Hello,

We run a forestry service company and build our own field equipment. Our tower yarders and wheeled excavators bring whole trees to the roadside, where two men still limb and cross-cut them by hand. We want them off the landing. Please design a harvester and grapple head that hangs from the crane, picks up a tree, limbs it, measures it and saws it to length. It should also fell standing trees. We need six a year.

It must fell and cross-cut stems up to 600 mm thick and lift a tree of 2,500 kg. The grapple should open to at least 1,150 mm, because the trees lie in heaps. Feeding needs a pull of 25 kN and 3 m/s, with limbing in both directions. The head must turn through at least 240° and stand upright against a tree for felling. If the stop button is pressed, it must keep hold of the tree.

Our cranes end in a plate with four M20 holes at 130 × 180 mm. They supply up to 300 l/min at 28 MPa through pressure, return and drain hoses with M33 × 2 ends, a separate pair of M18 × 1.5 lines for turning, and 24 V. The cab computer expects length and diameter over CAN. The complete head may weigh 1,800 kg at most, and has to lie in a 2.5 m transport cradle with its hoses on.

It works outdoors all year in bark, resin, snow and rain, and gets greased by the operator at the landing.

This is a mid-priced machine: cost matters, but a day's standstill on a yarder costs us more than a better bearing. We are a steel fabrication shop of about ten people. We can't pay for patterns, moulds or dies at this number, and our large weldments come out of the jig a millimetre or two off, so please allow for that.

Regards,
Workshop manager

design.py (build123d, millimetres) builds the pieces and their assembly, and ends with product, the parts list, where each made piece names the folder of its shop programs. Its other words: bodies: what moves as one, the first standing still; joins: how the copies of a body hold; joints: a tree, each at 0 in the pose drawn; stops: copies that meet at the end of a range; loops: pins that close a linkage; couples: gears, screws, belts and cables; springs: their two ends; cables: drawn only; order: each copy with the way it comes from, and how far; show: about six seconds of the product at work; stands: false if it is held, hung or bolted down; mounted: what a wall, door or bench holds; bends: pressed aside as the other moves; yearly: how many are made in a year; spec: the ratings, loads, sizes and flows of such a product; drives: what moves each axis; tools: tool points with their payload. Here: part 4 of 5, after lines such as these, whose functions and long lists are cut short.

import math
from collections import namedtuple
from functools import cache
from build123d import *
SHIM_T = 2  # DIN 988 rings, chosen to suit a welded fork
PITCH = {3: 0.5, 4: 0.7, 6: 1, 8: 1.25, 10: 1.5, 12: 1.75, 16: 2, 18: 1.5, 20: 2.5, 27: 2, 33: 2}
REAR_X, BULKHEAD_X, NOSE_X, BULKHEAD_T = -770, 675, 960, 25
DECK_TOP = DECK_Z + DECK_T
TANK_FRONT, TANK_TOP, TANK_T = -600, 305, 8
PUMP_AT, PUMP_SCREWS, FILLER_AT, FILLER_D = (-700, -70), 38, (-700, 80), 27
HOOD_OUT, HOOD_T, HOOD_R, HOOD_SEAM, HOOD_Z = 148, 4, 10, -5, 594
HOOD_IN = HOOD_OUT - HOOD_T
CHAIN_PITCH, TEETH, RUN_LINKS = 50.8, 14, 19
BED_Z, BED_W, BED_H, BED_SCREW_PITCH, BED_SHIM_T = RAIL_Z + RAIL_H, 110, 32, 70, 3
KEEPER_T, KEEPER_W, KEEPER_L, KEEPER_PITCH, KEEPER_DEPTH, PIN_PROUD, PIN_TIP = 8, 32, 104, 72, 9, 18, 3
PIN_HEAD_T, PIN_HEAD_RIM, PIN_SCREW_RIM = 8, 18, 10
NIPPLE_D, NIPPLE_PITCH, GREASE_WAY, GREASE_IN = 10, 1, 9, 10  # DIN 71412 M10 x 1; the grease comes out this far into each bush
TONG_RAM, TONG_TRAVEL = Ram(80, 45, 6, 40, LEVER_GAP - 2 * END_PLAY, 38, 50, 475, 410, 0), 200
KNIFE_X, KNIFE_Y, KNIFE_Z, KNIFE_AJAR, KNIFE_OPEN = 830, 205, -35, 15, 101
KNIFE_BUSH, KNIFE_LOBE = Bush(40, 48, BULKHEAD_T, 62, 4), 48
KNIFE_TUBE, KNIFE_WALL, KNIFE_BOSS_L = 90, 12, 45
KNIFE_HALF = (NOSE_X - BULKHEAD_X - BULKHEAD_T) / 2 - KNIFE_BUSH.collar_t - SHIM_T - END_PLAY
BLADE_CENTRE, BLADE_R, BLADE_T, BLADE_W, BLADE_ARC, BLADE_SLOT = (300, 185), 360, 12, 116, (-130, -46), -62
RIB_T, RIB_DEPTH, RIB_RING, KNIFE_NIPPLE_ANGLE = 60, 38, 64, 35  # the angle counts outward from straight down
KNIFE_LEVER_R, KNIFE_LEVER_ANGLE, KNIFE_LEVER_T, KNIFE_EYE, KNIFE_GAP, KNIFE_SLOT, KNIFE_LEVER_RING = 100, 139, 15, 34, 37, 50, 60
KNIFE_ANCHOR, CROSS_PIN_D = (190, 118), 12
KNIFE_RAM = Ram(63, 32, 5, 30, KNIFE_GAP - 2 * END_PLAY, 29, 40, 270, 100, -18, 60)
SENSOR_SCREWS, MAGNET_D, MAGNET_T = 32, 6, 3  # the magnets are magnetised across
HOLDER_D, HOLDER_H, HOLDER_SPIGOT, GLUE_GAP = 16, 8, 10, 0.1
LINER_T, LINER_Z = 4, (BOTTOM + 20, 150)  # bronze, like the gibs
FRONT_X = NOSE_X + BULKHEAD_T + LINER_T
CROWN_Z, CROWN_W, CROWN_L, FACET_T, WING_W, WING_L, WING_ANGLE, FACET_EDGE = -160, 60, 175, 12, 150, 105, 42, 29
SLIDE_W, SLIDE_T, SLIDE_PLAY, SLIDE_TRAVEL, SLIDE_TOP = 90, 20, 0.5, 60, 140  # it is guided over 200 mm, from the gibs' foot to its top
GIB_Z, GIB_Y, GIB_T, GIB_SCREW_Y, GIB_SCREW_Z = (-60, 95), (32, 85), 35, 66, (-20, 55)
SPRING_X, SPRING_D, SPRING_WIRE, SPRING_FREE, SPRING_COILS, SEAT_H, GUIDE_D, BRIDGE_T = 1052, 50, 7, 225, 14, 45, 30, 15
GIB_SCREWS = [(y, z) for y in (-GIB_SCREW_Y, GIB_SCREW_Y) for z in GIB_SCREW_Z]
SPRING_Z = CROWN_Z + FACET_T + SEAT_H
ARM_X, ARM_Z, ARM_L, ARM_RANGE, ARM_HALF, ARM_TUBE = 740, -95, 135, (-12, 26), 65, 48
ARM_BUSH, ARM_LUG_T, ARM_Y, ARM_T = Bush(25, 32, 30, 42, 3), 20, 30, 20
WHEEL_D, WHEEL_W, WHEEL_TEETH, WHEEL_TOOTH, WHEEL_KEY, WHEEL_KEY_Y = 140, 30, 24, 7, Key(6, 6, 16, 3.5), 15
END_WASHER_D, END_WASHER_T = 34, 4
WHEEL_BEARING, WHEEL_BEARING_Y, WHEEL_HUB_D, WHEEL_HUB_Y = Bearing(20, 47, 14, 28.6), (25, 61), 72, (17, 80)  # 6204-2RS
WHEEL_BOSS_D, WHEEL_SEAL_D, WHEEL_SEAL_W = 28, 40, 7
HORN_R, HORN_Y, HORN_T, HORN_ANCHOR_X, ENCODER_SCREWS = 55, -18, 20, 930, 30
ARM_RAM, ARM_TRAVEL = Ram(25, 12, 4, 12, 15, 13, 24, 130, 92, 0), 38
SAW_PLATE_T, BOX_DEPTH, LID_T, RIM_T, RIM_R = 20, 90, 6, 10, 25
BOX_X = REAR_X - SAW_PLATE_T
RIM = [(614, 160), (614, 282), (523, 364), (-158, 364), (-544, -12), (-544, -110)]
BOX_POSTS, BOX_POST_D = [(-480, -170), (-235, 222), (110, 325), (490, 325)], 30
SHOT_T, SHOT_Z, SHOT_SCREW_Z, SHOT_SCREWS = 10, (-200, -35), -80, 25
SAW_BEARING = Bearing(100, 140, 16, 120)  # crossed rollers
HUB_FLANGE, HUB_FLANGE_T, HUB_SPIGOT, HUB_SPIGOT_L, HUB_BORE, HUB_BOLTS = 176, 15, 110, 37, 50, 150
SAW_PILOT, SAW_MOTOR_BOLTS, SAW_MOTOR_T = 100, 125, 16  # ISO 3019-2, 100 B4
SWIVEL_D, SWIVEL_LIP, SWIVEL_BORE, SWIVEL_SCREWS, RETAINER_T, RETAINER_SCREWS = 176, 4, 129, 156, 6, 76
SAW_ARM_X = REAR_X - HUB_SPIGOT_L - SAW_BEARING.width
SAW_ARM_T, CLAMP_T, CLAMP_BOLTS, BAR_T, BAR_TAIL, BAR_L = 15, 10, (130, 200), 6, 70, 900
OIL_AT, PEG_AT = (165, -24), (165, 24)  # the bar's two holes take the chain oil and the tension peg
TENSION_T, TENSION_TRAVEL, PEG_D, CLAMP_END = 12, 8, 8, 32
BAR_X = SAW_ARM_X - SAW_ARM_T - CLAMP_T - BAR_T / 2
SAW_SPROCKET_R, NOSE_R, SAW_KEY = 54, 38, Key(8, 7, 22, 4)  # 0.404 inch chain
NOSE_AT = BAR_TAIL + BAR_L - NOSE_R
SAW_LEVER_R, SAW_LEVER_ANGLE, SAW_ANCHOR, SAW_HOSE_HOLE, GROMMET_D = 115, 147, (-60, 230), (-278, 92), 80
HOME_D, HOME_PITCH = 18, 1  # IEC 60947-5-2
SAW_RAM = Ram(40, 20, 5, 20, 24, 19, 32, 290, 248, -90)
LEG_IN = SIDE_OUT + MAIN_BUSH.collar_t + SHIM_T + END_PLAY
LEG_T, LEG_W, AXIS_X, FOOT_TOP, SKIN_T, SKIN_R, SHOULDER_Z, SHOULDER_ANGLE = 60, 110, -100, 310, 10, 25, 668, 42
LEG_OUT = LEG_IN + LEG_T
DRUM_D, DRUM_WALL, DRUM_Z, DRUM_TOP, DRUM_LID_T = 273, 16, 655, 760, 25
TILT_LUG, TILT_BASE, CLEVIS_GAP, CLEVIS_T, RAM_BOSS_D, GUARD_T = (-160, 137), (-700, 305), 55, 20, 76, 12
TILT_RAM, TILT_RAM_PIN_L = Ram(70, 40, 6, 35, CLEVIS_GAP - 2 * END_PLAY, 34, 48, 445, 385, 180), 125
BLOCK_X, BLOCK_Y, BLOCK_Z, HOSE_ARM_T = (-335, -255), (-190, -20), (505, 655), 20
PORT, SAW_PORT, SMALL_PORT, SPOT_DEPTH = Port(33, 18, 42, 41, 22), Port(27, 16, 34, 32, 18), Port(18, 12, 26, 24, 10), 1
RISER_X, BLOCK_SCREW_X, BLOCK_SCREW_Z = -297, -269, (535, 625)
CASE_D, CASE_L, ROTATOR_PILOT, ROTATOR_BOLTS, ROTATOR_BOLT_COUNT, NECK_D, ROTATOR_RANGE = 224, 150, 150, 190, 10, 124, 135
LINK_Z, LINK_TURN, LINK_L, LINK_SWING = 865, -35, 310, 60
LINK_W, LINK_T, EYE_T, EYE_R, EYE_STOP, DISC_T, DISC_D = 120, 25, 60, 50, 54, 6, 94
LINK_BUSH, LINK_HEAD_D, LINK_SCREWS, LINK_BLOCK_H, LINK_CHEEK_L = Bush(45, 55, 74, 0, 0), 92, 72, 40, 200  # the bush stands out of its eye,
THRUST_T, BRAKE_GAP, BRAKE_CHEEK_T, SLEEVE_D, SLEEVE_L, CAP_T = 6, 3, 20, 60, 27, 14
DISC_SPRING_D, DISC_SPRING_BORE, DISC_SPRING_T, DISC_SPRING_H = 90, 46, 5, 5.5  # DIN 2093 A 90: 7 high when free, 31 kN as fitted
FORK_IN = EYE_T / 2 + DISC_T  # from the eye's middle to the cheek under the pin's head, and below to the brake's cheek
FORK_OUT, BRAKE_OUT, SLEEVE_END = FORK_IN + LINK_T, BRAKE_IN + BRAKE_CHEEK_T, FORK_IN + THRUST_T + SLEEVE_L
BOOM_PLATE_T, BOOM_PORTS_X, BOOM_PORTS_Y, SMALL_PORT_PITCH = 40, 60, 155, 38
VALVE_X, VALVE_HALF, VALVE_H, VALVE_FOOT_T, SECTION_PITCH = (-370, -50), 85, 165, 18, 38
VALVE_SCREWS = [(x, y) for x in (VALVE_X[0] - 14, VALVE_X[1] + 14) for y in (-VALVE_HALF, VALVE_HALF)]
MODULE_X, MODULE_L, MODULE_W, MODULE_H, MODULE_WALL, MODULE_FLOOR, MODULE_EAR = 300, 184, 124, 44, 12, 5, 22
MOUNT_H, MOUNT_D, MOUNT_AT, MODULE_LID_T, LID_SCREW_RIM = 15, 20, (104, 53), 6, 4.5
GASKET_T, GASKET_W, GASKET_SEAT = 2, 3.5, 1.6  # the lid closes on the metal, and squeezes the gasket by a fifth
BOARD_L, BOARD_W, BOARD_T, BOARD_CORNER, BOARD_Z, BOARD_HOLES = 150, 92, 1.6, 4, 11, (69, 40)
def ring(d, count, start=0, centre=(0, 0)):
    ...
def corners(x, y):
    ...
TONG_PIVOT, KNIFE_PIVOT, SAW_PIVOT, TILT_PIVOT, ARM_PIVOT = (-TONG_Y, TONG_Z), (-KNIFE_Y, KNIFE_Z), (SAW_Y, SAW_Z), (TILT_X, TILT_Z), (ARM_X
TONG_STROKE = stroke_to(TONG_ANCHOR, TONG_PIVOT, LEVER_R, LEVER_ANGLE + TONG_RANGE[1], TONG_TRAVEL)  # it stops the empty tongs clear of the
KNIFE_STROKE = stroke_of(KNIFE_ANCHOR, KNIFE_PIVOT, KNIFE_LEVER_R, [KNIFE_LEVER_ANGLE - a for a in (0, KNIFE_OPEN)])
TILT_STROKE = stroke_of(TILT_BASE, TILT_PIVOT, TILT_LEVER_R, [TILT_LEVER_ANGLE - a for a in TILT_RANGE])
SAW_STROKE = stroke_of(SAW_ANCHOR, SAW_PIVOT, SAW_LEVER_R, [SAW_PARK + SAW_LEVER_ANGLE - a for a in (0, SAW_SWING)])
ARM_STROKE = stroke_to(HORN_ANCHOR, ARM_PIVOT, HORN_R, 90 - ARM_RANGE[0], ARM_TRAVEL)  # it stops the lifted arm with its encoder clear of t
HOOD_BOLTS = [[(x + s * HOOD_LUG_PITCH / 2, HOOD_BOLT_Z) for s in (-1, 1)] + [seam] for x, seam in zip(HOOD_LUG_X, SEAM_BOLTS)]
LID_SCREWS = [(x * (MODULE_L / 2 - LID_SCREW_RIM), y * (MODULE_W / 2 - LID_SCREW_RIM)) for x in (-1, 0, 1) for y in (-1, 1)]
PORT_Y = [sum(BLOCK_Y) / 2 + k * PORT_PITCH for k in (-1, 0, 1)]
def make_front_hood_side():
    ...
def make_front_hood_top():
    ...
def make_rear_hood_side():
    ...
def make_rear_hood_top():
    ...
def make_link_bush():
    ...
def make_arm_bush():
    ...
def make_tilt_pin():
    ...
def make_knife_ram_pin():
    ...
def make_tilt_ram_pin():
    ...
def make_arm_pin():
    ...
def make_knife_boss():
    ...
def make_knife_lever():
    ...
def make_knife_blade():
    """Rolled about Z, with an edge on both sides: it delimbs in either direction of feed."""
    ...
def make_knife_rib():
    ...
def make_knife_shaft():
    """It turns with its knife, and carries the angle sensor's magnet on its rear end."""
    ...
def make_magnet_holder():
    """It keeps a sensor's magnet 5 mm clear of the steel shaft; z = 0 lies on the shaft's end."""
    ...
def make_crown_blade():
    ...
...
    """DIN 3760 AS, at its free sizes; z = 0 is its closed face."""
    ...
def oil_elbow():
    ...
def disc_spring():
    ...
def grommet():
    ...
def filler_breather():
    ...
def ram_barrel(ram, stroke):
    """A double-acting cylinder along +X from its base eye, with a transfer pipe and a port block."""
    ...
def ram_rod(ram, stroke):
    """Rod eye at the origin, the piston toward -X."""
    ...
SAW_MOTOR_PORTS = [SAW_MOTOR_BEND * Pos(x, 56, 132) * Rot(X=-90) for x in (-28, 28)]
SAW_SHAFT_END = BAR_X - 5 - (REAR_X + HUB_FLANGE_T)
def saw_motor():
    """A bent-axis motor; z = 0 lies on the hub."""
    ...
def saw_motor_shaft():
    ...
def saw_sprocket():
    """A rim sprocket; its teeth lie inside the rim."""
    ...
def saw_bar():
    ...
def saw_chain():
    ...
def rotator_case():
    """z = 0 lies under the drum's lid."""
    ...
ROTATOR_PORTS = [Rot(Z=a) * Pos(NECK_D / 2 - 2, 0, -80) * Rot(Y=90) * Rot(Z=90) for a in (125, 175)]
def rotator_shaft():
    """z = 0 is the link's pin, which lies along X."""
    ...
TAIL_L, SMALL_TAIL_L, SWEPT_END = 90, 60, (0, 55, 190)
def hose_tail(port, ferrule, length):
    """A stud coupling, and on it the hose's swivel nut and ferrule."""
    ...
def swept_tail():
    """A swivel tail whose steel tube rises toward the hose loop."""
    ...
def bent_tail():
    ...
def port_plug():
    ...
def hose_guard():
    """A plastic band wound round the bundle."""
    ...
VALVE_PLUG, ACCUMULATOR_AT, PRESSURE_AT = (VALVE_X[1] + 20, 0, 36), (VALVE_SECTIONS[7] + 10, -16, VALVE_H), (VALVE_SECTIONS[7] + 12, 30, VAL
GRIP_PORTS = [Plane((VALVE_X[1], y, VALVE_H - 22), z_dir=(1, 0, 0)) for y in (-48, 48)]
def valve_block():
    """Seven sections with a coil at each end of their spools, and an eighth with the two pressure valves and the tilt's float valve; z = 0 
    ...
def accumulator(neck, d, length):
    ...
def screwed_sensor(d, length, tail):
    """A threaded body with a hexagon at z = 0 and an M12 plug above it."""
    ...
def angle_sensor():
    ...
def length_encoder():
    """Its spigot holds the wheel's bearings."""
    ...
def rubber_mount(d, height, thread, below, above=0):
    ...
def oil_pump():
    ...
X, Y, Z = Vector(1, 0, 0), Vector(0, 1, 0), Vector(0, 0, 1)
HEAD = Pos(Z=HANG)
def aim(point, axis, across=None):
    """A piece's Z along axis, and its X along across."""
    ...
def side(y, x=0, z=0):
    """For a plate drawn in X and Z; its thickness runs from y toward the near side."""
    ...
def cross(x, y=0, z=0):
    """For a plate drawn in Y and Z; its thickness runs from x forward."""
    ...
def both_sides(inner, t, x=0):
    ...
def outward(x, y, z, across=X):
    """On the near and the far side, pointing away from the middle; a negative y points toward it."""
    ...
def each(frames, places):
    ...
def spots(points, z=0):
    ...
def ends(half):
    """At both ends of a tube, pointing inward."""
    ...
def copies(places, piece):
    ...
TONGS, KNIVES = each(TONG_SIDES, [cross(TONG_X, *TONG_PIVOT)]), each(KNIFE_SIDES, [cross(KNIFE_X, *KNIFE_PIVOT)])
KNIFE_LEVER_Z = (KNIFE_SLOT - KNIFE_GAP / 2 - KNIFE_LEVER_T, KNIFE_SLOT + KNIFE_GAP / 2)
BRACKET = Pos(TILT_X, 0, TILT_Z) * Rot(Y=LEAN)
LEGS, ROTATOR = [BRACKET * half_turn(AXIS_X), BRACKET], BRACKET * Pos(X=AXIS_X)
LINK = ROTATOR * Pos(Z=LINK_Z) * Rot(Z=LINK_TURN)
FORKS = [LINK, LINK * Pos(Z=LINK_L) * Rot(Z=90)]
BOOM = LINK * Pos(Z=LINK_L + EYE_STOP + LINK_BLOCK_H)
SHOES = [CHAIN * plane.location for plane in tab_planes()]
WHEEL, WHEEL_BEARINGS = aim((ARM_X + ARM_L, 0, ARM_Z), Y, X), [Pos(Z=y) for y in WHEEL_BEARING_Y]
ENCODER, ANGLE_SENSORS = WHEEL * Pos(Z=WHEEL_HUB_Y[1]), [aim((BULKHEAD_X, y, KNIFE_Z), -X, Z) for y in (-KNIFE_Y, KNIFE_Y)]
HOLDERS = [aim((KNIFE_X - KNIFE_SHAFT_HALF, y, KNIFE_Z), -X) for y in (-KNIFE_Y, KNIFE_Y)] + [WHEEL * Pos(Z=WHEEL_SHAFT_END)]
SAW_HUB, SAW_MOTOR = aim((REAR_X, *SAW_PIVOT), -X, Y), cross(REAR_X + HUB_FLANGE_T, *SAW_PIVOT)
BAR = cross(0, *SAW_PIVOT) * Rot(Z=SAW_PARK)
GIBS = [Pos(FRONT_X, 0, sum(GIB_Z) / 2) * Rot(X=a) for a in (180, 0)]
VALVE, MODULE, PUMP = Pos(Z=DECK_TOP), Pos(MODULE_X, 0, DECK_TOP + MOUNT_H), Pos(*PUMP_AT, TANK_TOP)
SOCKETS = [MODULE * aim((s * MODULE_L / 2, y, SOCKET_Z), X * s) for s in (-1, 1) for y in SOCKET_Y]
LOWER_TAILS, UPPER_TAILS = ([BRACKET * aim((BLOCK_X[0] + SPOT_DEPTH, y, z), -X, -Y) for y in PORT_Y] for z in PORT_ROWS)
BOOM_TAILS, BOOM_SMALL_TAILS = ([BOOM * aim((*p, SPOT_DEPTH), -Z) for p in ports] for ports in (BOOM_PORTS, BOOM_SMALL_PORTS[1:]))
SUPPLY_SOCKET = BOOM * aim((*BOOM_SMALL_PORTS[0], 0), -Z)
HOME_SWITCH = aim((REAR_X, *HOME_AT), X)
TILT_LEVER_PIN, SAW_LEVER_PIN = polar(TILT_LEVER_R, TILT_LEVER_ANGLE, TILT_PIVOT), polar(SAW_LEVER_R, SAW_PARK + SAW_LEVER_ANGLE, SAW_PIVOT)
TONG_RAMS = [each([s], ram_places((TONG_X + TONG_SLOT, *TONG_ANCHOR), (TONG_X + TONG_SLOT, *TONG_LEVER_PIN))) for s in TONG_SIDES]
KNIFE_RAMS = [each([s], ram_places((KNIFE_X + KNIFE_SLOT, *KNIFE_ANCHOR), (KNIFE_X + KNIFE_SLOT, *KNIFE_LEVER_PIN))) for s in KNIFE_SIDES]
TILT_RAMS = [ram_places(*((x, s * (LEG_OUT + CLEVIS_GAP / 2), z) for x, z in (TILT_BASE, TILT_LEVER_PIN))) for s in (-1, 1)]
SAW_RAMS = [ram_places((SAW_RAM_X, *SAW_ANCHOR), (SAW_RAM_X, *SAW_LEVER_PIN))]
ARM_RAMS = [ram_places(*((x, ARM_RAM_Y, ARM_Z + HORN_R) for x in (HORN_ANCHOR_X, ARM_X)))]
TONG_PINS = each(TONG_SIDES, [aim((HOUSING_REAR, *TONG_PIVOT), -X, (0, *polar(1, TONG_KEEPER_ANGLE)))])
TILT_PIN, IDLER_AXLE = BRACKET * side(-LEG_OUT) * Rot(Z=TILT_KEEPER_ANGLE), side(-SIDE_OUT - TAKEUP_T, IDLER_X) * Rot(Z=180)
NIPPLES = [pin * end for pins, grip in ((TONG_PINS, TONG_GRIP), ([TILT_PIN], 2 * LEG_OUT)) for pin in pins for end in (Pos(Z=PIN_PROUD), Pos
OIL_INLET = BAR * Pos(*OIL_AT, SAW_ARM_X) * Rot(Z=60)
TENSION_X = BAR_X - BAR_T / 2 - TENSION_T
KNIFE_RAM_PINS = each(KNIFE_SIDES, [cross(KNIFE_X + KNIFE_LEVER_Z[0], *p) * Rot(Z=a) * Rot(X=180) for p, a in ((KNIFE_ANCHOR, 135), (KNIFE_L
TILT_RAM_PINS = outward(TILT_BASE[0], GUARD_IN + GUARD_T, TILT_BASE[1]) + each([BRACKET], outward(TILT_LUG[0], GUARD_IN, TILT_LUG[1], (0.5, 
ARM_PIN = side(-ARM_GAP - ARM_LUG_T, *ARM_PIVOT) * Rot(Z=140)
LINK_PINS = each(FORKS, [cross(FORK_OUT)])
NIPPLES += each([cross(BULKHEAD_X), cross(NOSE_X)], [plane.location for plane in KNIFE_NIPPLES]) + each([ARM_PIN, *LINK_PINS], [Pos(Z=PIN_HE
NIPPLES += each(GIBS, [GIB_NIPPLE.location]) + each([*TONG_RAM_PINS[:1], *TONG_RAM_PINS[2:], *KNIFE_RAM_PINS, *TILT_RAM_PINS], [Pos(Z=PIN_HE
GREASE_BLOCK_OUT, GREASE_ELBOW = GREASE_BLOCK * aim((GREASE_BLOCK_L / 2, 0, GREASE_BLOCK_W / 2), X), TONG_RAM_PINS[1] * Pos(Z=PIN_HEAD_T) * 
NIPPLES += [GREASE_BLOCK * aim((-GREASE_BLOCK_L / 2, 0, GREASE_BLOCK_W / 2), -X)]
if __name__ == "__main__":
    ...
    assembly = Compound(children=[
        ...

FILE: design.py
        *copies(each(KNIVES, ends(KNIFE_HALF)), make_knife_boss()),  # Knife boss
        *copies(each(KNIVES, [Pos(Z=z) * Rot(Z=KNIFE_LEVER_ANGLE) for z in KNIFE_LEVER_Z]), make_knife_lever()),  # Knife lever
        *copies(each(KNIVES, [Pos(Z=BLADE_SLOT - RIB_T / 2)]), make_knife_rib()),  # Knife rib
        *copies(each(KNIVES, [Pos(*BLADE_CENTRE, BLADE_SLOT)]), make_knife_blade()),  # Knife blade
        *copies([cross(KNIFE_X, y, KNIFE_Z) for y in (-KNIFE_Y, KNIFE_Y)], make_knife_shaft()),  # Knife shaft
        *copies(each(KNIVES, ends(KNIFE_HALF + SHIM_T)), washer(KNIFE_BUSH.bore + 0.1, 50, SHIM_T)),  # Knife shim
        *copies(each(KNIVES, [aim((-KNIFE_TUBE / 2, 0, 0), X)]), washer(7, CROSS_PIN_D, KNIFE_TUBE)),  # Spring pin
        *copies(HOLDERS, make_magnet_holder()),  # Magnet holder
        *copies(each(HOLDERS, [Pos(Z=HOLDER_H - MAGNET_T)]), plain_pin(MAGNET_D, MAGNET_T)),  # Magnet
        *copies(ANGLE_SENSORS, angle_sensor()),  # Angle sensor
        *copies(each(ANGLE_SENSORS, spots(ring(2 * SENSOR_SCREWS, 2), 6)) + each([ENCODER], spots(ring(2 * ENCODER_SCREWS, 2), 5)) + each([MODULE], spots(LID_SCREWS, MODULE_H + MODULE_LID_T)), cap_screw(4, 12)),  # Small screw
        *copies([r[0] for r in KNIFE_RAMS], ram_barrel(KNIFE_RAM, KNIFE_STROKE)),  # Knife cylinder
        *copies([r[1] for r in KNIFE_RAMS], ram_rod(KNIFE_RAM, KNIFE_STROKE)),  # Knife piston rod
        *copies(KNIFE_RAM_PINS, make_knife_ram_pin()),  # Knife cylinder pin
        # top knife
        HEAD * Pos(FRONT_X + 1, -CROWN_W / 2, CROWN_Z) * make_crown_blade(),  # Crown blade-1
        HEAD * Pos(FRONT_X + 1, -CROWN_W / 2, CROWN_Z) * Rot(X=WING_ANGLE) * make_near_wing_blade(),  # Near wing blade-1
        HEAD * Pos(FRONT_X + 1, CROWN_W / 2, CROWN_Z) * Rot(X=-WING_ANGLE) * make_far_wing_blade(),  # Far wing blade-1
        HEAD * cross(FRONT_X + SLIDE_PLAY) * make_knife_slide(),  # Knife slide-1
        HEAD * side(FACET_T / 2, SPRING_X + SPRING_D / 2, CROWN_Z + FACET_T) * make_crown_rib(),  # Crown rib-1
        HEAD * Pos(SPRING_X, 0, CROWN_Z + FACET_T) * make_spring_guide(),  # Spring guide-1
        HEAD * Pos(SPRING_X, 0, SPRING_Z) * make_knife_spring(),  # Knife spring-1
        HEAD * Pos(SPRING_X, 0, GIB_Z[1] + BRIDGE_T) * washer(21, 37, 3),  # Stop washer-1
        HEAD * Pos(SPRING_X, 0, GIB_Z[1] + BRIDGE_T + 3) * hex_bolt(20, 35),  # Stop bolt-1
        HEAD * cross(FRONT_X - LINER_T) * make_slide_liner(),  # Slide liner-1
        *copies(GIBS, make_gib()),  # Gib
        *copies([aim((FRONT_X + GIB_T, *p), X) for p in GIB_SCREWS], cap_screw(12, 60)),  # Gib screw
        HEAD * Pos(Z=GIB_Z[1]) * make_spring_bridge(),  # Spring bridge-1
        *copies([Pos(FRONT_X + GIB_T / 2, y, GIB_Z[1] + BRIDGE_T) for y in (-GIB_SCREW_Y, GIB_SCREW_Y)], cap_screw(10, 30)),  # Bridge screw
        # measuring wheel
        HEAD * side(0, *ARM_PIVOT) * make_arm_tube(),  # Arm tube-1
        HEAD * side(ARM_Y + ARM_T, *ARM_PIVOT) * make_arm_plate(),  # Arm plate-1
        HEAD * side(HORN_Y, *ARM_PIVOT) * make_arm_horn(),  # Arm horn-1
        HEAD * WHEEL * make_wheel_hub(),  # Wheel hub-1
        *copies(outward(ARM_X, -ARM_HALF, ARM_Z), make_arm_bush()),  # Arm bush
        HEAD * ARM_PIN * make_arm_pin(),  # Arm pin-1
        *copies(each([WHEEL], WHEEL_BEARINGS), inner_ring(WHEEL_BEARING)),  # Wheel bearing inner
        *copies(each([WHEEL], WHEEL_BEARINGS), outer_ring(WHEEL_BEARING)),  # Wheel bearing outer
        HEAD * WHEEL * make_wheel_shaft(),  # Wheel shaft-1
        HEAD * WHEEL * Pos(Z=WHEEL_HUB_Y[0] + 0.5) * shaft_seal(WHEEL_BOSS_D, WHEEL_SEAL_D, WHEEL_SEAL_W),  # Wheel seal-1
        HEAD * WHEEL * parallel_key(WHEEL_BEARING.bore, WHEEL_KEY, WHEEL_KEY_Y),  # Wheel key-1
        HEAD * WHEEL * make_measuring_wheel(),  # Measuring wheel-1
        *copies([side(-WHEEL_W / 2, ARM_X + ARM_L, ARM_Z), aim((BAR_X - 6, *SAW_PIVOT), -X)], make_end_washer()),  # End washer
        *copies([side(-WHEEL_W / 2 - END_WASHER_T, ARM_X + ARM_L, ARM_Z), aim((BAR_X - 6 - END_WASHER_T, *SAW_PIVOT), -X)], hex_bolt(8, 20)),  # End bolt
        HEAD * ENCODER * length_encoder(),  # Length encoder-1
        HEAD * ARM_RAMS[0][0] * ram_barrel(ARM_RAM, ARM_STROKE),  # Measuring cylinder-1
        HEAD * ARM_RAMS[0][1] * ram_rod(ARM_RAM, ARM_STROKE),  # Measuring piston rod-1
        *copies([side(HORN_Y - HORN_T, x, ARM_Z + HORN_R) for x in (HORN_ANCHOR_X, ARM_X)], shoulder_screw(ARM_RAM.pin, 16, 10, 16)),  # Small shoulder screw
        # saw
        HEAD * SAW_HUB * make_saw_hub(),  # Saw hub-1
        *copies(each([SAW_MOTOR], spots(ring(HUB_BOLTS, 4)) + spots(ring(SAW_MOTOR_BOLTS, 4, 45), SAW_MOTOR_T)), cap_screw(10, 30)),  # Saw motor screw
        HEAD * SAW_MOTOR * saw_motor(),  # Saw motor-1
        HEAD * SAW_MOTOR * saw_motor_shaft(),  # Saw motor shaft-1
        *copies(each([SAW_MOTOR], SAW_MOTOR_PORTS), bent_tail()),  # Bent hose tail
        HEAD * SAW_MOTOR * parallel_key(25, SAW_KEY, SAW_SHAFT_END + 13),  # Saw key-1
        HEAD * cross(BAR_X, *SAW_PIVOT) * saw_sprocket(),  # Saw sprocket-1
        HEAD * BAR * Pos(Z=SAW_ARM_X) * inner_ring(SAW_BEARING),  # Saw bearing inner-1
        HEAD * BAR * Pos(Z=SAW_ARM_X) * outer_ring(SAW_BEARING),  # Saw bearing outer-1
        HEAD * aim((SAW_ARM_X, *SAW_PIVOT), -X, Y) * make_hub_retainer(),  # Hub retainer-1
        *copies(each([aim((SAW_ARM_X, *SAW_PIVOT), -X, Y)], spots(ring(RETAINER_SCREWS, 4), RETAINER_T)), cap_screw(6, 16)),  # Retainer screw

        HEAD * BAR * Pos(Z=SAW_ARM_X) * make_saw_swivel(),  # Saw swivel-1
        HEAD * BAR * Pos(Z=SAW_ARM_X - SAW_ARM_T) * make_saw_arm(),  # Saw arm-1
        *copies([BAR * Pos(*p, SAW_ARM_X - SAW_ARM_T) * Rot(X=180) for p in ring(SWIVEL_SCREWS, 6, 30)], sunk_screw(8, 30)),  # Swivel screw
        *copies([OIL_INLET, GREASE_ELBOW], oil_elbow()),  # Oil elbow
        HEAD * BAR * Pos(Z=BAR_X + BAR_T / 2) * make_bar_clamp(),  # Bar clamp-1
        HEAD * BAR * Pos(Z=TENSION_X) * make_tension_clamp(),  # Tension clamp-1
        HEAD * BAR * Pos(*PEG_AT, TENSION_X + 1) * plain_pin(PEG_D, 16, 0.8),  # Tension peg-1
        HEAD * BAR * aim((CLAMP_BOLTS[1] + 12 / 2 + 25, 0, TENSION_X + TENSION_T / 2), X) * set_screw(6, 25),  # Tension screw-1
        *copies([BAR * Pos(x, 0, TENSION_X) * Rot(X=180) for x in CLAMP_BOLTS], washer(13, 24, 2.5)),  # Bar washer
        *copies([BAR * Pos(x, 0, TENSION_X - 2.5) * Rot(X=180) for x in CLAMP_BOLTS], hex_bolt(12, 45)),  # Bar bolt
        HEAD * BAR * Pos(Z=BAR_X) * saw_bar(),  # Saw bar-1
        HEAD * BAR * Pos(NOSE_AT, 0, BAR_X - 1) * washer(24.1, 2 * NOSE_R, 2),  # Nose wheel-1
        HEAD * BAR * Pos(Z=BAR_X) * saw_chain(),  # Saw chain-1
        HEAD * SAW_RAMS[0][0] * ram_barrel(SAW_RAM, SAW_STROKE),  # Saw cylinder-1
        HEAD * SAW_RAMS[0][1] * ram_rod(SAW_RAM, SAW_STROKE),  # Saw piston rod-1
        *copies([aim((SAW_ARM_X - SAW_ARM_T, *p), -X) for p in (SAW_ANCHOR, SAW_LEVER_PIN)], shoulder_screw(SAW_RAM.pin, 25, 16, 22)),  # Shoulder screw
        HEAD * HOME_SWITCH * screwed_sensor(HOME_D, REAR_X - SAW_ARM_X - 4, 25),  # Saw home switch-1
        HEAD * cross(BOX_X - BOX_DEPTH - LID_T) * make_saw_lid(),  # Saw lid-1
        *copies([aim((BOX_X - BOX_DEPTH - LID_T, *p), -X) for p in BOX_POSTS], hex_bolt(12, 25)),  # Lid bolt
        HEAD * side(RIM[-1][0], BOX_X - BOX_DEPTH / 2) * make_shot_guard(),  # Chain shot guard-1
        *copies([side(RIM[-1][0] - SHOT_T, BOX_X - BOX_DEPTH / 2 + s * SHOT_SCREWS, SHOT_SCREW_Z) for s in (-1, 1)], hex_bolt(10, 20)),  # Shot guard bolt
        HEAD * cross(REAR_X, *SAW_HOSE_HOLE) * grommet(),  # Grommet-1
        HEAD * Pos(*FILLER_AT, TANK_TOP) * filler_breather(),  # Filler breather-1
        HEAD * PUMP * oil_pump(),  # Chain oil pump-1
        *copies(each([PUMP], spots([(0, -PUMP_SCREWS), (0, PUMP_SCREWS)], 8)), hex_bolt(8, 16)),  # Pump bolt
        # under the hood
        HEAD * VALVE * valve_block(),  # Valve block-1
        *copies(spots(VALVE_SCREWS, DECK_TOP + VALVE_FOOT_T), cap_screw(12, 30)),  # Valve screw
        HEAD * VALVE * Pos(ACCUMULATOR_AT) * accumulator(60, 74, 180),  # Accumulator-1
        *copies([VALVE * plane.location for plane in GRIP_PORTS], accumulator(24, 92, 140)),  # Grip accumulator
        HEAD * VALVE * Pos(PRESSURE_AT) * screwed_sensor(18, 14, 50),  # Pressure sensor-1
        *copies(each([MODULE], spots(corners(*MOUNT_AT), -MOUNT_H)), rubber_mount(MOUNT_D, MOUNT_H, 6, 10, 14)),  # Module mount
        *copies(each([MODULE], spots(corners(*MOUNT_AT), MODULE_FLOOR)), nut(6, 5.2)),  # Mount nut
        HEAD * MODULE * make_module_box(),  # Module box-1
        HEAD * MODULE * Pos(Z=BOARD_Z) * make_module_board(),  # Module board-1
        *copies(each([MODULE], spots(corners(*BOARD_HOLES), BOARD_Z + BOARD_T)), cap_screw(3, 6)),  # Board screw
        HEAD * MODULE * Pos(Z=MODULE_H - GASKET_SEAT) * make_module_gasket(),  # Module gasket-1
        HEAD * MODULE * Pos(Z=MODULE_H) * make_module_lid(),  # Module lid-1
        HEAD * SOCKETS[0] * screwed_sensor(16, MODULE_WALL, 22),  # Power socket-1
        HEAD * SOCKETS[1] * screwed_sensor(16, MODULE_WALL, 22),  # Loom socket-1
        *copies(SOCKETS[2:], screwed_sensor(16, MODULE_WALL, 22)),  # Module socket
        *copies(both_sides(HOOD_IN, HOOD_T), make_front_hood_side()),  # Front hood side
        HEAD * side(0) * make_front_hood_top(),  # Front hood top-1
        *copies(both_sides(HOOD_IN, HOOD_T), make_rear_hood_side()),  # Rear hood side
        HEAD * side(0) * make_rear_hood_top(),  # Rear hood top-1
        *copies([p for bolts in HOOD_BOLTS for x, z in bolts for p in outward(x, HOOD_OUT, z)], hex_bolt(10, 16)),  # Hood bolt
        # tilt bracket
        *copies(each([BRACKET], both_sides(LEG_IN, LEG_T)), make_foot()),  # Bracket foot
        *copies(each([BRACKET], both_sides(LEG_OUT, CLEVIS_GAP)), make_clevis_block()),  # Clevis block
        *copies(each([BRACKET], both_sides(LEG_OUT + CLEVIS_GAP, CLEVIS_T)), make_clevis_plate()),  # Clevis plate
        *copies(each(LEGS, [cross(AXIS_X)]), make_leg_skin()),  # Leg skin
        *copies(each(LEGS, [cross(LEG_REAR), cross(LEG_FRONT - SKIN_T)]), make_leg_web()),  # Leg web
        *copies(each([BRACKET], both_sides(LEG_IN, SKIN_T)), make_leg_liner()),  # Leg liner
        HEAD * ROTATOR * Pos(Z=DRUM_Z) * make_drum(),  # Drum-1
        HEAD * ROTATOR * Pos(Z=DRUM_TOP - DRUM_LID_T) * make_drum_lid(),  # Drum lid-1
        HEAD * BRACKET * side(BLOCK_Y[0]) * make_hose_arm(),  # Hose arm-1
        HEAD * BRACKET * make_hose_block(),  # Hose block-1
        *copies([BRACKET * side(BLOCK_Y[0] - HOSE_ARM_T, BLOCK_SCREW_X, z) for z in BLOCK_SCREW_Z], hex_bolt(12, 35)),  # Block bolt
        *copies([BRACKET * Pos(RISER_X, y, BLOCK_Z[1] - SPOT_DEPTH) for y in PORT_Y], port_plug()),  # Screw plug
        *copies(LOWER_TAILS + BOOM_TAILS, hose_tail(PORT, 44, TAIL_L)),  # Hose tail
        *copies(UPPER_TAILS, swept_tail()),  # Swept hose tail
        HEAD * hose_guard(),  # Hose guard-1
        HEAD * TILT_PIN * make_tilt_pin(),  # Tilt pin-1
        *copies([r[0] for r in TILT_RAMS], ram_barrel(TILT_RAM, TILT_STROKE)),  # Tilt cylinder
        *copies([r[1] for r in TILT_RAMS], ram_rod(TILT_RAM, TILT_STROKE)),  # Tilt piston rod
        *copies(TILT_RAM_PINS, make_tilt_ram_pin()),  # Tilt cylinder pin
        # rotator, link and boom adapter
        HEAD * ROTATOR * Pos(Z=DRUM_TOP - DRUM_LID_T) * rotator_case(),  # Rotator case-1
        HEAD * LINK * rotator_shaft(),  # Rotator shaft-1
        *copies(each([ROTATOR], spots(ring(ROTATOR_BOLTS, ROTATOR_BOLT_COUNT), DRUM_TOP)), hex_bolt(16, 50)),  # Rotator bolt
        HEAD * FORKS[0] * cross(FORK_IN) * make_link_cheek(),  # Link cheek-1
        HEAD * FORKS[0] * cross(-BRAKE_OUT) * make_link_brake_cheek(),  # Link brake cheek-1
        HEAD * FORKS[1] * cross(FORK_IN) * make_boom_cheek(),  # Boom cheek-1
        HEAD * FORKS[1] * cross(-BRAKE_OUT) * make_boom_brake_cheek(),  # Boom brake cheek-1
        *copies(each(FORKS, [Pos(Z=EYE_STOP)]), make_link_block()),  # Link block
        HEAD * LINK * side(EYE_T / 2, 0, LINK_L) * make_link_tongue(),  # Link tongue-1
        *copies(each(FORKS, [cross(-(LINK_BUSH.length + THRUST_T) / 2)]), make_link_bush()),  # Link bush
        *copies(each(FORKS, [cross(EYE_T / 2), cross(-FORK_IN)]), make_friction_disc()),  # Friction disc
        *copies(each(FORKS, [cross(-FORK_IN - THRUST_T)]), make_thrust_plate()),  # Thrust plate
        *copies(each(FORKS, [cross(-SLEEVE_END)]), make_brake_sleeve()),  # Brake sleeve
        *copies(LINK_PINS, make_link_pin()),  # Link pin
        *copies(each(LINK_PINS, spots(ring(LINK_SCREWS, 6), PIN_HEAD_T)), cap_screw(8, 20)),  # Link pin screw
        *copies(each(FORKS, [aim((-SLEEVE_END, 0, 0), -X)]), disc_spring()),  # Disc spring
        *copies(each(FORKS, [aim((-SLEEVE_END - DISC_SPRING_H, 0, 0), -X)]), make_brake_cap()),  # Brake cap
        *copies(each(FORKS, [aim((-SLEEVE_END - DISC_SPRING_H - CAP_T, 0, 0), -X)]), hex_bolt(20, 50)),  # Brake bolt
        HEAD * BOOM * make_boom_plate(),  # Boom plate-1
        *copies(BOOM_SMALL_TAILS + each([LINK], ROTATOR_PORTS), hose_tail(SMALL_PORT, 24, SMALL_TAIL_L)),  # Rotator hose tail
        HEAD * SUPPLY_SOCKET * screwed_sensor(18, BOOM_PLATE_T, 45),  # Supply socket-1
    ])


# Pieces

S355, WEAR, ALLOY, C45, BRONZE = "structural steel S355", "wear steel 450 HB", "alloy steel 42CrMo4", "steel C45", "phosphor bronze"
ORANGE, BLUE, VIOLET, CREAM, GREY, DARK = "#e0862a paint", "#38309a paint", "#575070 paint", "#ead2b4 paint", "#8a8a94 paint", "#303034 paint"
ZINC, BLACKENED, BRIGHT, ALUMINIUM = "zinc steel", "blackened steel", "steel", "aluminium 6061-T6"


def made(material, finish, *names):
    return {name: {"folder": name.lower().replace(" ", "_").replace("-", ""), "material": material, "finish": finish} for name in names}


def bought(what, grams, finish=ZINC, material="steel", **more):
    return {"bought": what, "grams": grams, "finish": finish, "material": material, **more}


def thread(d, start, end, male=True, pitch=None):
    start, end = ((0, 0, p) if isinstance(p, (int, float)) else p for p in (start, end))
    return {"male": male, "d": d, "pitch": pitch or PITCH[d], "from": list(start), "to": list(end)}


def cylinder(name, ram, stroke, grams, finish):
    what = f"double-acting hydraulic cylinder {ram.bore}/{ram.rod} x {stroke[1] - stroke[0]:g}, 28 MPa, with bronze bushes in both eyes"
    return {f"{name} cylinder": bought(what, grams[0], finish), f"{name} piston rod": bought(what, grams[1], "chrome")}


def bearing(name, what, grams):
    return {f"{name} bearing {ring_name}": bought(what, g, BRIGHT) for ring_name, g in zip(("inner", "outer"), grams)}


FEED_MOTOR_NAME = "radial piston hydraulic motor 940 cm3, 28 MPa, hollow shaft splined ISO 14 8 x 52 x 58, with cross-line relief valves"
SAW_MOTOR_NAME = "bent-axis hydraulic saw motor 30 cm3, 28 MPa, 7000 rpm"
ROTATOR_NAME = "hydraulic rotator motor 2500 Nm, 100 kN, flange mount, limited to 270 degrees by end stops, with cross-line relief valves"
BAR_NAME = "harvester saw bar 900 mm, 0.404 inch, with nose sprocket"

PIECES = {
    **made(S355, ORANGE, "Side plate", "Deck", "Cylinder post", "Cylinder boss", "Guard", "Grease block", "Housing plate", "Keeper housing plate", "Housing cover", "Cover apron", "Anchor lug", "Truss", "Truss post",
           "Skid", "Jack lug", "Bulkhead", "Nose plate", "Knife roof", "Cowl", "Knife anchor", "Arm lug", "Horn anchor", "Tank top", "Hood lug", "Hood post", "Saw plate", "Saw rim", "Box post",
           "Saw anchor", "Saw lid", "Bearing cup", "Motor adapter", "Spring bridge", "Keeper", "Bracket foot", "Clevis block", "Clevis plate", "Leg skin", "Leg web", "Leg liner", "Drum", "Drum lid", "Hose arm"),
    **made(S355, VIOLET, "Pivot boss", "Tong tube", "Tong cheek", "Tong back", "Tine back", "Tine web", "Tong lever", "Knife tube", "Knife boss", "Knife lever"),
    **made(WEAR, VIOLET, "Knife rib", "Tong wear plate", "Front tine wear plate", "Rear tine wear plate", "Knife blade"),
    **made(WEAR, GREY, "Crown blade", "Near wing blade", "Far wing blade", "Knife slide", "Chain shot guard"),
    **made(S355, GREY, "Crown rib", "Spring guide"),
    **made(S355, BLUE, "Front hood side", "Front hood top", "Rear hood side", "Rear hood top"),
    **made(S355, CREAM, "Link cheek", "Link brake cheek", "Boom cheek", "Boom brake cheek", "Link block", "Link tongue", "Boom plate"),
    **made(S355, DARK, "Bed bar", "Arm tube", "Arm plate", "Arm horn", "Wheel hub", "Take-up plate", "Hose block"),
    **made(S355, ZINC, "End washer", "Brake cap", "Hub retainer", "Bar clamp", "Tension clamp", "Saw arm", "Thrust plate", "Bed shim"),
    **made(C45, BLACKENED, "Drive sprocket", "Idler sprocket", "Measuring wheel", "Shaft collar", "Idler spacer", "Idler sleeve", "Saw hub", "Saw swivel", "Wheel shaft", "Brake sleeve"),
    **made(WEAR, BLACKENED, "Rail"),
    **made(WEAR, DARK, "Return skid"),
    **made(ALLOY, BRIGHT, "Idler axle", "Drive shaft", "Knife shaft", "Arm pin", "Tong cylinder pin", "Knife cylinder pin"),
    **made(ALLOY, ORANGE, "Tong pin", "Tilt pin", "Tilt cylinder pin"),
    **made(ALLOY, CREAM, "Link pin"),
    **made("case-hardening steel 16MnCr5", BLACKENED, "Track shoe"),
    **made(BRONZE, "bronze", "Main bush", "Knife bush", "Link bush", "Arm bush", "Gib", "Slide liner"),
    **made("spring steel", GREY, "Knife spring"),
    **made("phenolic laminate", "#4a3528 plastic", "Friction disc"),
    **made(ALUMINIUM, "aluminium", "Module box", "Module lid", "Magnet holder"),
    **made("rubber NBR", "black rubber", "Module gasket"),
    **made("FR4", "green plastic", "Module board"),
    # screws are grade 10.9, and all but the jack screws and bar bolts go in with thread locker, which also seals those in the oil tank
    **{name: {"bought": what} for name, what in {
        "Rail screw": "ISO4762 M10x50", "Bed screw": "ISO4762 M16x50", "Collar screw": "ISO4026 M12x16", "Cup bolt": "ISO4017 M16x35", "Adapter screw": "ISO4762 M16x40", "Feed motor screw": "ISO4762 M16x50",
        "Take-up washer": "ISO7089 M12", "Take-up bolt": "ISO4017 M12x40", "Jack screw": "ISO4017 M16x100", "Jack nut": "ISO4032 M16", "Shoe bolt": "ISO4017 M12x30",
        "Keeper bolt": "ISO4017 M12x25", "Pin screw": "ISO4017 M8x20", "Magnet": "MAGNET 6x3", "Small screw": "ISO4762 M4x12", "Stop washer": "ISO7089 M20", "Stop bolt": "ISO4017 M20x35",
        "Gib screw": "ISO4762 M12x60", "Bridge screw": "ISO4762 M10x30", "Wheel bearing inner": "BEARING 6204", "Wheel bearing outer": "BEARING 6204", "End bolt": "ISO4017 M8x20",
        "Saw motor screw": "ISO4762 M10x30", "Retainer screw": "ISO4762 M6x16", "Swivel screw": "ISO10642 M8x30", "Bar bolt": "ISO4017 M12x45", "Lid bolt": "ISO4017 M12x25",
        "Bar washer": "ISO7089 M12", "Tension peg": "ISO2338 8x16", "Tension screw": "ISO4026 M6x25",
        "Shot guard bolt": "ISO4017 M10x20", "Pump bolt": "ISO4017 M8x16", "Valve screw": "ISO4762 M12x30", "Mount nut": "ISO4032 M6", "Board screw": "ISO4762 M3x6",
        "Hood bolt": "ISO4017 M10x16", "Block bolt": "ISO4017 M12x35", "Rotator bolt": "ISO4017 M16x50", "Link pin screw": "ISO4762 M8x20", "Brake bolt": "ISO4017 M20x50"}.items()},
    **cylinder("Tong", TONG_RAM, TONG_STROKE, (14900, 6500), DARK),
    **cylinder("Knife", KNIFE_RAM, KNIFE_STROKE, (4200, 2600), DARK),
    **cylinder("Tilt", TILT_RAM, TILT_STROKE, (8600, 6800), ORANGE),
    **cylinder("Saw", SAW_RAM, SAW_STROKE, (2500, 960), DARK),
    **cylinder("Measuring", ARM_RAM, ARM_STROKE, (740, 180), DARK),
    **bearing("Track", "shielded and greased spherical roller bearing 22212, 60 x 110 x 28", (500, 650)),
    **bearing("Saw", "sealed crossed roller bearing 100 x 140 x 16, 48 kN static", (370, 460)),
    "Shaft seal": bought("shaft seal DIN 3760 AS 70 x 110 x 12", 45, "black rubber", "rubber NBR"),
    "Wheel seal": bought("shaft seal DIN 3760 AS 28 x 40 x 7", 7, "black rubber", "rubber NBR"),
    "Shoe nut": bought("all-metal lock nut DIN 980 V M12, grade 10", 17, threads=[thread(12, 0, LOCK_NUT_H, False)]),
    "Cup shim": bought("shim ring DIN 988 90 x 110 x 2", 49, BRIGHT),
    "Main shim": bought("shim ring DIN 988 60 x 75 x 2", 25, BRIGHT),
    "Knife shim": bought("shim ring DIN 988 40 x 50 x 2", 11, BRIGHT),
    "Saw key": bought("parallel key DIN 6885 A 8 x 7 x 22", 9, BRIGHT),
    "Wheel key": bought("parallel key DIN 6885 A 6 x 6 x 16", 4, BRIGHT),
    "Spring pin": bought("spring pin ISO 8752 12 x 90", 53, BLACKENED, "spring steel"),
    "Disc spring": bought("disc spring DIN 2093 A 90", 185, BLACKENED, "spring steel"),
    "Shoulder screw": bought("shoulder screw ISO 7379 20 x 25", 170, BLACKENED, threads=[thread(16, 0, -22)]),
    "Small shoulder screw": bought("shoulder screw ISO 7379 12 x 16", 40, BLACKENED, threads=[thread(10, 0, -16)]),
    "Nipple": bought("lubricating nipple DIN 71412 A M10 x 1", 11, threads=[thread(NIPPLE_D, 0, -7, pitch=NIPPLE_PITCH)]),
    "Oil connector": bought("hose connector M10 x 1, bore 4", 12, "brass", "brass", threads=[thread(NIPPLE_D, 0, -8, pitch=NIPPLE_PITCH)]),
    "Oil elbow": bought("swivel elbow hose connector M10 x 1, bore 4", 22, "brass", "brass", threads=[thread(NIPPLE_D, 0, -8, pitch=NIPPLE_PITCH)]),
    "Filler breather": bought("filler breather M27 x 2 with roll-over valve", 90, threads=[thread(FILLER_D, 0, -12)]),
    "Grommet": bought("push-in rubber grommet for an 80 mm hole", 40, "black rubber", "rubber NBR"),
    "Tilt buffer": bought("rubber buffer 50 x 40 with M10 stud", 120, "black rubber", "rubber NR", threads=[thread(10, 0, -18)]),
    "Module mount": bought("rubber mount 20 x 15 with two M6 studs", 12, "black rubber", "rubber NR", threads=[thread(6, 0, -10), thread(6, MOUNT_H, MOUNT_H + 14)]),
    "Track chain": bought(f"roller chain ISO 606 32B-2, {2 * RUN_LINKS + TEETH} links, with K1 tabs on both sides of each outer link", 56000, BLACKENED),
    "Feed motor": bought(FEED_MOTOR_NAME, 38000, DARK),
    "Feed motor rotor": bought(FEED_MOTOR_NAME, 20000, BRIGHT),
    "Saw motor": bought(SAW_MOTOR_NAME, 14000, DARK, threads=[thread(SAW_PORT.thread, p.position, (p * Pos(Z=-SAW_PORT.stud - 3)).position, False) for p in SAW_MOTOR_PORTS]),
    "Saw motor shaft": bought(SAW_MOTOR_NAME, 2500, BRIGHT, threads=[thread(8, SAW_SHAFT_END, SAW_SHAFT_END + 20, False)]),
    "Saw sprocket": bought("rim sprocket for 0.404 inch saw chain, 16 teeth, bore 25", 850, BLACKENED),
    "Saw bar": bought(BAR_NAME, 3700, BRIGHT),
    "Nose wheel": bought(BAR_NAME, 60, BRIGHT),
    "Saw chain": bought("harvester saw chain 0.404 inch, 2 mm gauge", 800, BLACKENED),
    "Rotator case": bought(ROTATOR_NAME, 26000, DARK, threads=[thread(16, (*p, 0), (*p, -30), False) for p in ring(ROTATOR_BOLTS, ROTATOR_BOLT_COUNT)]),
    "Rotator shaft": bought(ROTATOR_NAME, 28000, DARK, threads=[thread(18, p.position, (p * Pos(Z=-18)).position, False) for p in ROTATOR_PORTS]),
    "Valve block": bought("load-sensing sectional valve, 7 sections, 300 l/min, 28 MPa, 17 coils 24 V 0.8 A, with proportional reducing and relieving valves for tongs (3 to 28 MPa) and knives (2 to 16 MPa), "
                          "two 10 MPa reducing valves, load-holding valves for tongs and tilt, a float valve for the tilt, a flow divider, a drain gallery and swivel elbows", 76000, DARK, "cast iron",
                          threads=[*(thread(18, (x, y, z), (x, y, z - 18), False) for x, y, z in (ACCUMULATOR_AT, PRESSURE_AT)), *(thread(18, p.origin, p.offset(-18).origin, False) for p in GRIP_PORTS)]),
    "Accumulator": bought("diaphragm accumulator 0.16 l on a stand pipe, 28 MPa", 1300, DARK, threads=[thread(18, 0, -14)]),
    "Grip accumulator": bought("diaphragm accumulator 0.32 l, 30 MPa", 2000, DARK, threads=[thread(18, 0, -14)]),
    "Chain oil pump": bought("solenoid chain oil pump 24 V 20 W with three metered outlets", 950, DARK),
    "Pressure sensor": bought("pressure sensor 40 MPa, 4 to 20 mA, M18 x 1.5, M12 plug", 100, "stainless steel", threads=[thread(18, 0, -14)]),
    "Saw home switch": bought("inductive switch M18 x 1, range 8 mm, 24 V PNP, M12 plug", 90, "stainless steel", threads=[thread(HOME_D, 0, SAW_ARM_X - REAR_X + 4, pitch=HOME_PITCH)]),
    "Angle sensor": bought("contactless angle sensor 24 V, 0.5 to 4.5 V, M12 plug", 60, "black plastic", "aluminium"),
    "Length encoder": bought("magnetic quadrature encoder 24 V, 1024 pulses, M12 plug", 140, "aluminium", "aluminium"),
    "Module socket": bought("M12 panel socket with leads, keyed, IP67, M16 x 1.5", 35, "nickel", "brass", threads=[thread(16, 0, -MODULE_WALL, pitch=1.5)]),
    **{name: bought(f"circular panel socket with leads, keyed, {poles}, IP67, M16 x 1.5", 45, "nickel", "brass", threads=[thread(16, 0, -MODULE_WALL, pitch=1.5)])
       for name, poles in (("Power socket", "6 poles of 10 A"), ("Loom socket", "19 poles of 3 A"))},
    "Supply socket": bought("circular bulkhead socket, keyed, 6 poles of 10 A, IP67, M18 x 1.5", 110, "nickel", "brass", threads=[thread(18, 0, -BOOM_PLATE_T)]),
    "Screw plug": bought("screw plug ISO 9974-4 M33 x 2 with profile ring", 160, threads=[thread(PORT.thread, 0, -PORT.stud)]),
    **{name: bought(f"{what} with swivel nut, on a stud coupling ISO 9974-2 M{port.thread} x {PITCH[port.thread]} with profile ring", grams, threads=[thread(port.thread, 0, -port.stud)])
       for name, what, port, grams in (("Hose tail", "swaged hose tail DN25", PORT, 680), ("Swept hose tail", "swept hose tail DN25", PORT, 1050),
                                       ("Bent hose tail", "45 degree hose tail DN19", SAW_PORT, 380), ("Rotator hose tail", "swaged hose tail DN10", SMALL_PORT, 160))},
    "Hose guard": bought("polyurethane spiral hose guard 110, 2 m", 2100, "#45454c rubber", "TPU"),
}
# the frame's two pivot bosses are painted with it
PIECES["Tilt boss"] = {**PIECES["Pivot boss"], "finish": ORANGE}


# Order of assembly

def at(place):
    return list((HEAD * (place if isinstance(place, Location) else Pos(place))).position)


def no(name, *numbers):
    return [f"{name}-{k}" for k in numbers or (1,)]


def run(name, last, first=1):
    return no(name, *range(first, last + 1))


def put(names, way=None, travel=100):
    """way: a vector, or a place along whose Z the pieces come."""
    if way is None:
        return {"put": names}
    way = way.z_axis.direction if isinstance(way, Location) else Vector(way).normalized()
    return {"put": names, "from": list(way), "travel": travel}


def put_round(names, *moves):
    """Several straight moves, from its place outward."""
    return {"put": names, "path": [list(move) for move in moves]}


def one_by_one(names, places, travel=100):
    return [put([name], place, travel) for name, place in zip(names, places)]


def sideways(name, travel=100, last=2):
    """The first half of the copies from the near side, the rest from the far side."""
    return [put(run(name, last // 2), -Y, travel), put(run(name, last, last // 2 + 1), Y, travel)]


def group(name, steps, way=None, travel=100):
    return [{"group": name, "steps": steps}, put([f"@{name}"], way, travel)]


def placed(steps):
    return [name for step in steps for name in (placed(step["steps"]) if "group" in step else step["put"]) if name[0] != "@"]


UP = BRACKET.z_axis.direction
FRAME_WELDMENT = [
    put(no("Side plate", 2)), put(no("Deck"), -Y), put(no("Tank top"), Z, 200), put(no("Side plate"), -Y),
    put(no("Saw plate"), -X), put(no("Bulkhead"), X), put(run("Hood lug", 4) + run("Hood post", 2), Z, 220),
    *sideways("Tilt boss"), *sideways("Cylinder post"), *sideways("Jack lug"), put(no("Anchor lug", 3, 4), -Y), put(no("Anchor lug", 1, 2), Y),
    *sideways("Housing plate", 360), *sideways("Keeper housing plate", 360), put(no("Housing cover"), Z - Y, 300), put(no("Housing cover", 2), Z + Y, 300),
    *sideways("Cover apron"), *sideways("Skid", 200), *sideways("Truss post"), *sideways("Truss", 280), *sideways("Guard", 320), *sideways("Cylinder boss"), put(no("Grease block"), -Y),
    put(no("Knife roof") + run("Arm lug", 2), X), put(run("Knife anchor", 4), -Z, 280), put(no("Nose plate"), X), put(no("Horn anchor"), -Z), *sideways("Cowl"),
    put(no("Saw rim") + run("Box post", 4) + no("Saw anchor"), -X),
]
BUSHES = [*(put_round(no("Main bush", k), out * 65, Z * 200) for k, out in ((1, -Y), (2, Y))), put(no("Knife bush", 1, 2), X, 40), put(no("Knife bush", 3, 4), -X, 40), put(run("Tilt buffer", 2), Z),
          *one_by_one(run("Nipple", 10, 7), NIPPLES[6:], 12), put(no("Grommet"), X, 30), put(no("Nipple", 27), NIPPLES[26], 20), put(no("Oil connector", 3), GREASE_BLOCK_OUT, 20)]
TRACK_UNIT = [
    put(run("Bed bar", 4)), put(run("Return skid", 2), Z), put(run("Rail", 2), -Z), put(run("Rail screw", 8) + no("Oil connector", 1, 2), Z, 60),
    put(no("Drive sprocket"), Y), put(no("Shaft collar", 2), Y), put(no("Collar screw", 2), -Z), put(no("Idler sprocket"), Y),
    put(no("Track bearing inner", 3) + no("Track bearing outer", 3), -Y), put(no("Idler sleeve"), Y), put(no("Track bearing inner", 4) + no("Track bearing outer", 4), Y),
    put(no("Shaft seal", 3), -Y), put(no("Shaft seal", 4), Y), {"put": no("Track chain"), "in_place": "threaded"},
    *(step for k, shoe in enumerate(SHOES, 1) for step in (
        put(no("Track shoe", k), shoe), put(no("Shoe bolt", 2 * k - 1, 2 * k), shoe),
        *(put_round(no("Shoe nut", 2 * k - j), shoe.z_axis.direction * -22, shoe.y_axis.direction * out) for j, out in ((1, -80), (0, 80))))),
]
TRACK = [
    {"group": "track", "steps": TRACK_UNIT}, put_round(["@track"], -Y * BED_SHIM_T / 2, -Z * 320), put(run("Bed shim", 4), -Z, 160), *sideways("Bed screw", 60, 16),
    *group("collared shaft", [put(no("Drive shaft")), put(no("Shaft collar"), -Y, 130), put(no("Collar screw"), -Z)], -Y, 520),
    *group("cup", [put(no("Bearing cup")), put(no("Cup shim"), Y), put(no("Track bearing inner") + no("Track bearing outer"), Y), put(no("Shaft seal"), Y)], -Y), put(run("Cup bolt", 6), -Y),
    *group("adapter", [put(no("Motor adapter")), put(no("Track bearing inner", 2) + no("Track bearing outer", 2), Y), put(no("Shaft seal", 2), -Y)], Y, 170), put(run("Adapter screw", 6), Y),
    put(no("Feed motor") + no("Feed motor rotor"), Y, 130), put(run("Feed motor screw", 6), Y),
    *sideways("Idler spacer", 130), put(run("Take-up plate", 2), Z, 320), put(no("Idler axle"), -Y, 430), put_round(no("Keeper", 4), -X * (KEEPER_DEPTH + 2), -Y * 60), put(no("Keeper bolt", 7, 8), -Y, 40),
    *sideways("Take-up washer", 20, 4), *sideways("Take-up bolt", 60, 4),
    *(step for k in (1, 2) for step in group(f"jack {k}", [put(no("Jack screw", k)), put(no("Jack nut", k), X)], -X, 34)),
]
ARM = [put(no("Arm tube")), put(no("Arm plate"), Y), put(no("Arm horn"), -Y), put(no("Wheel hub"), X), *sideways("Arm bush"), put(no("Wheel seal"), -Y)]
ROTOR = [put(no("Wheel shaft")), *(put(no("Wheel bearing inner", k) + no("Wheel bearing outer", k), way) for k, way in ((1, -Y), (2, Y))), put(no("Wheel key"), X),
         put(no("Magnet holder", 3), Y), put(no("Magnet", 3), Y)]
MEASURING = [
    put(no("Measuring cylinder") + no("Measuring piston rod"), -Z, 200), put(no("Small shoulder screw"), -Y, 80),
    *group("measuring arm", [*ARM, *group("wheel spindle", ROTOR, Y), put(no("Measuring wheel"), -Y), put(no("End washer"), -Y), put(no("End bolt"), -Y),
                             put(no("Length encoder"), Y), put(no("Small screw", 5, 6), Y)], -Z, 200),
    put(no("Arm pin"), -Y, 180), put(no("Pin screw", 13) + no("Nipple", 11), -Y, 30), put(no("Small shoulder screw", 2), -Y, 80),
]
NEAR_TONG = [
    put(no("Tong tube")), put(no("Tong lever"), X, 220), put(no("Tong cheek"), -X, 200), put(no("Tong back"), -Y), put(no("Tong cheek", 2), X, 200), put(no("Tong lever", 2), X, 200), put(no("Tong wear plate"), Y),
    put(no("Pivot boss"), -X), put(no("Pivot boss", 2), X), put(no("Main bush", 3), -X), put(no("Main bush", 4), X),
]
FAR_TONG = [
    put(no("Tong tube", 2)), put(no("Tong lever", 3), -X, 220), put(no("Tong lever", 4), -X, 200), put(no("Tine web"), -Z), put(no("Tong cheek", 4), X, 200), put(no("Tong cheek", 5), -X, 200), put(run("Tine back", 2), Y),
    put(no("Tong cheek", 3), X), put(no("Tong cheek", 6), -X), put(no("Front tine wear plate") + no("Rear tine wear plate"), -Y),
    put(no("Pivot boss", 3), X), put(no("Pivot boss", 4), -X), put(no("Main bush", 5), X), put(no("Main bush", 6), -X),
]
LEVER_PIN_INLETS = {1: no("Oil elbow", 2), 2: no("Nipple", 18)}
TONG_STEPS = [step for k, tong, way in ((1, NEAR_TONG, X), (2, FAR_TONG, -X)) for step in (
    put(no("Tong cylinder", k) + no("Tong piston rod", k), TONG_RAMS[k - 1][0].x_axis.direction, 800), put_round(no("Tong cylinder pin", 2 * k - 1), way * 96, Z.cross(way) * 60, -Z * 300), put(no("Pin screw", 2 * k - 1) + no("Nipple", 15 + k), way, 30),
    *group(f"tong {k}", tong, -Z, 300), put(no("Main shim", 2 * k - 1, 2 * k), -Z, 160), put(no("Tong pin", k), X, 560), put(no("Keeper", k), TONG_PINS[k - 1].x_axis.direction, 30),
    put(no("Keeper bolt", 2 * k - 1, 2 * k), TONG_PINS[k - 1], 40), put_round(no("Tong cylinder pin", 2 * k), way * 96, Z.cross(way) * 90, -Z * 300), put(no("Pin screw", 2 * k) + LEVER_PIN_INLETS[k], way, 30),
    *one_by_one(no("Nipple", 2 * k - 1, 2 * k), NIPPLES[2 * k - 2:], 20))]


def knife(k, way):
    return [put(no("Knife tube", k)), put(no("Knife rib", k), -way), put(no("Knife lever", 2 * k - 1), way, 120), put(no("Knife lever", 2 * k), way),
            put(no("Knife blade", k), -way), put(no("Knife boss", 2 * k - 1), -way), put(no("Knife boss", 2 * k), way)]

KNIFE_STEPS = [step for k, way, out, away in ((1, X, -Y, -Z), (2, -X, Y, -Y)) for step in (
    {**put_round(no("Knife cylinder", k) + no("Knife piston rod", k), -Z * 56, out * 550), "turn": {"at": at(KNIFE_RAMS[k - 1][0]), "axis": list(-way), "angle": 8}},
    put_round(no("Knife cylinder pin", 2 * k - 1), -way * 72, -Z * 14, away * 250), put_round(no("Pin screw", 3 + 2 * k) + no("Nipple", 17 + 2 * k), -way * 22, -Z * 30, away * 250))]
KNIFE_STEPS += [step for k, way, out in ((1, X, -Y), (2, -X, Y)) for step in (
    {"group": f"knife {k}", "steps": knife(k, way)}, {**put_round([f"@knife {k}"], out * 80 - Z * 20, out * 45 + Z * 28, out * 280), "turn": {"at": at(KNIVES[k - 1]), "axis": list(-way), "angle": KNIFE_OPEN}},
    put(no("Knife shim", 2 * k - 1, 2 * k), out, 120),
    *group(f"knife shaft {k}", [put(no("Knife shaft", k)), put(no("Magnet holder", k), -X), put(no("Magnet", k), -X)], X, 330), put(no("Spring pin", k), out),
    put(no("Knife cylinder pin", 2 * k), -way, 72), put(no("Pin screw", 4 + 2 * k) + no("Nipple", 18 + 2 * k), -way, 30))]
KNIFE_STEPS += [put(run("Angle sensor", 2), -X, 20), put_round(run("Small screw", 4), -X * 42, Z * 300)]
TOP_KNIFE = [put(no("Crown blade")), put(no("Near wing blade"), -Y), put(no("Far wing blade"), Y), put(no("Knife slide") + no("Spring guide"), Z), put(no("Crown rib"), Z)]
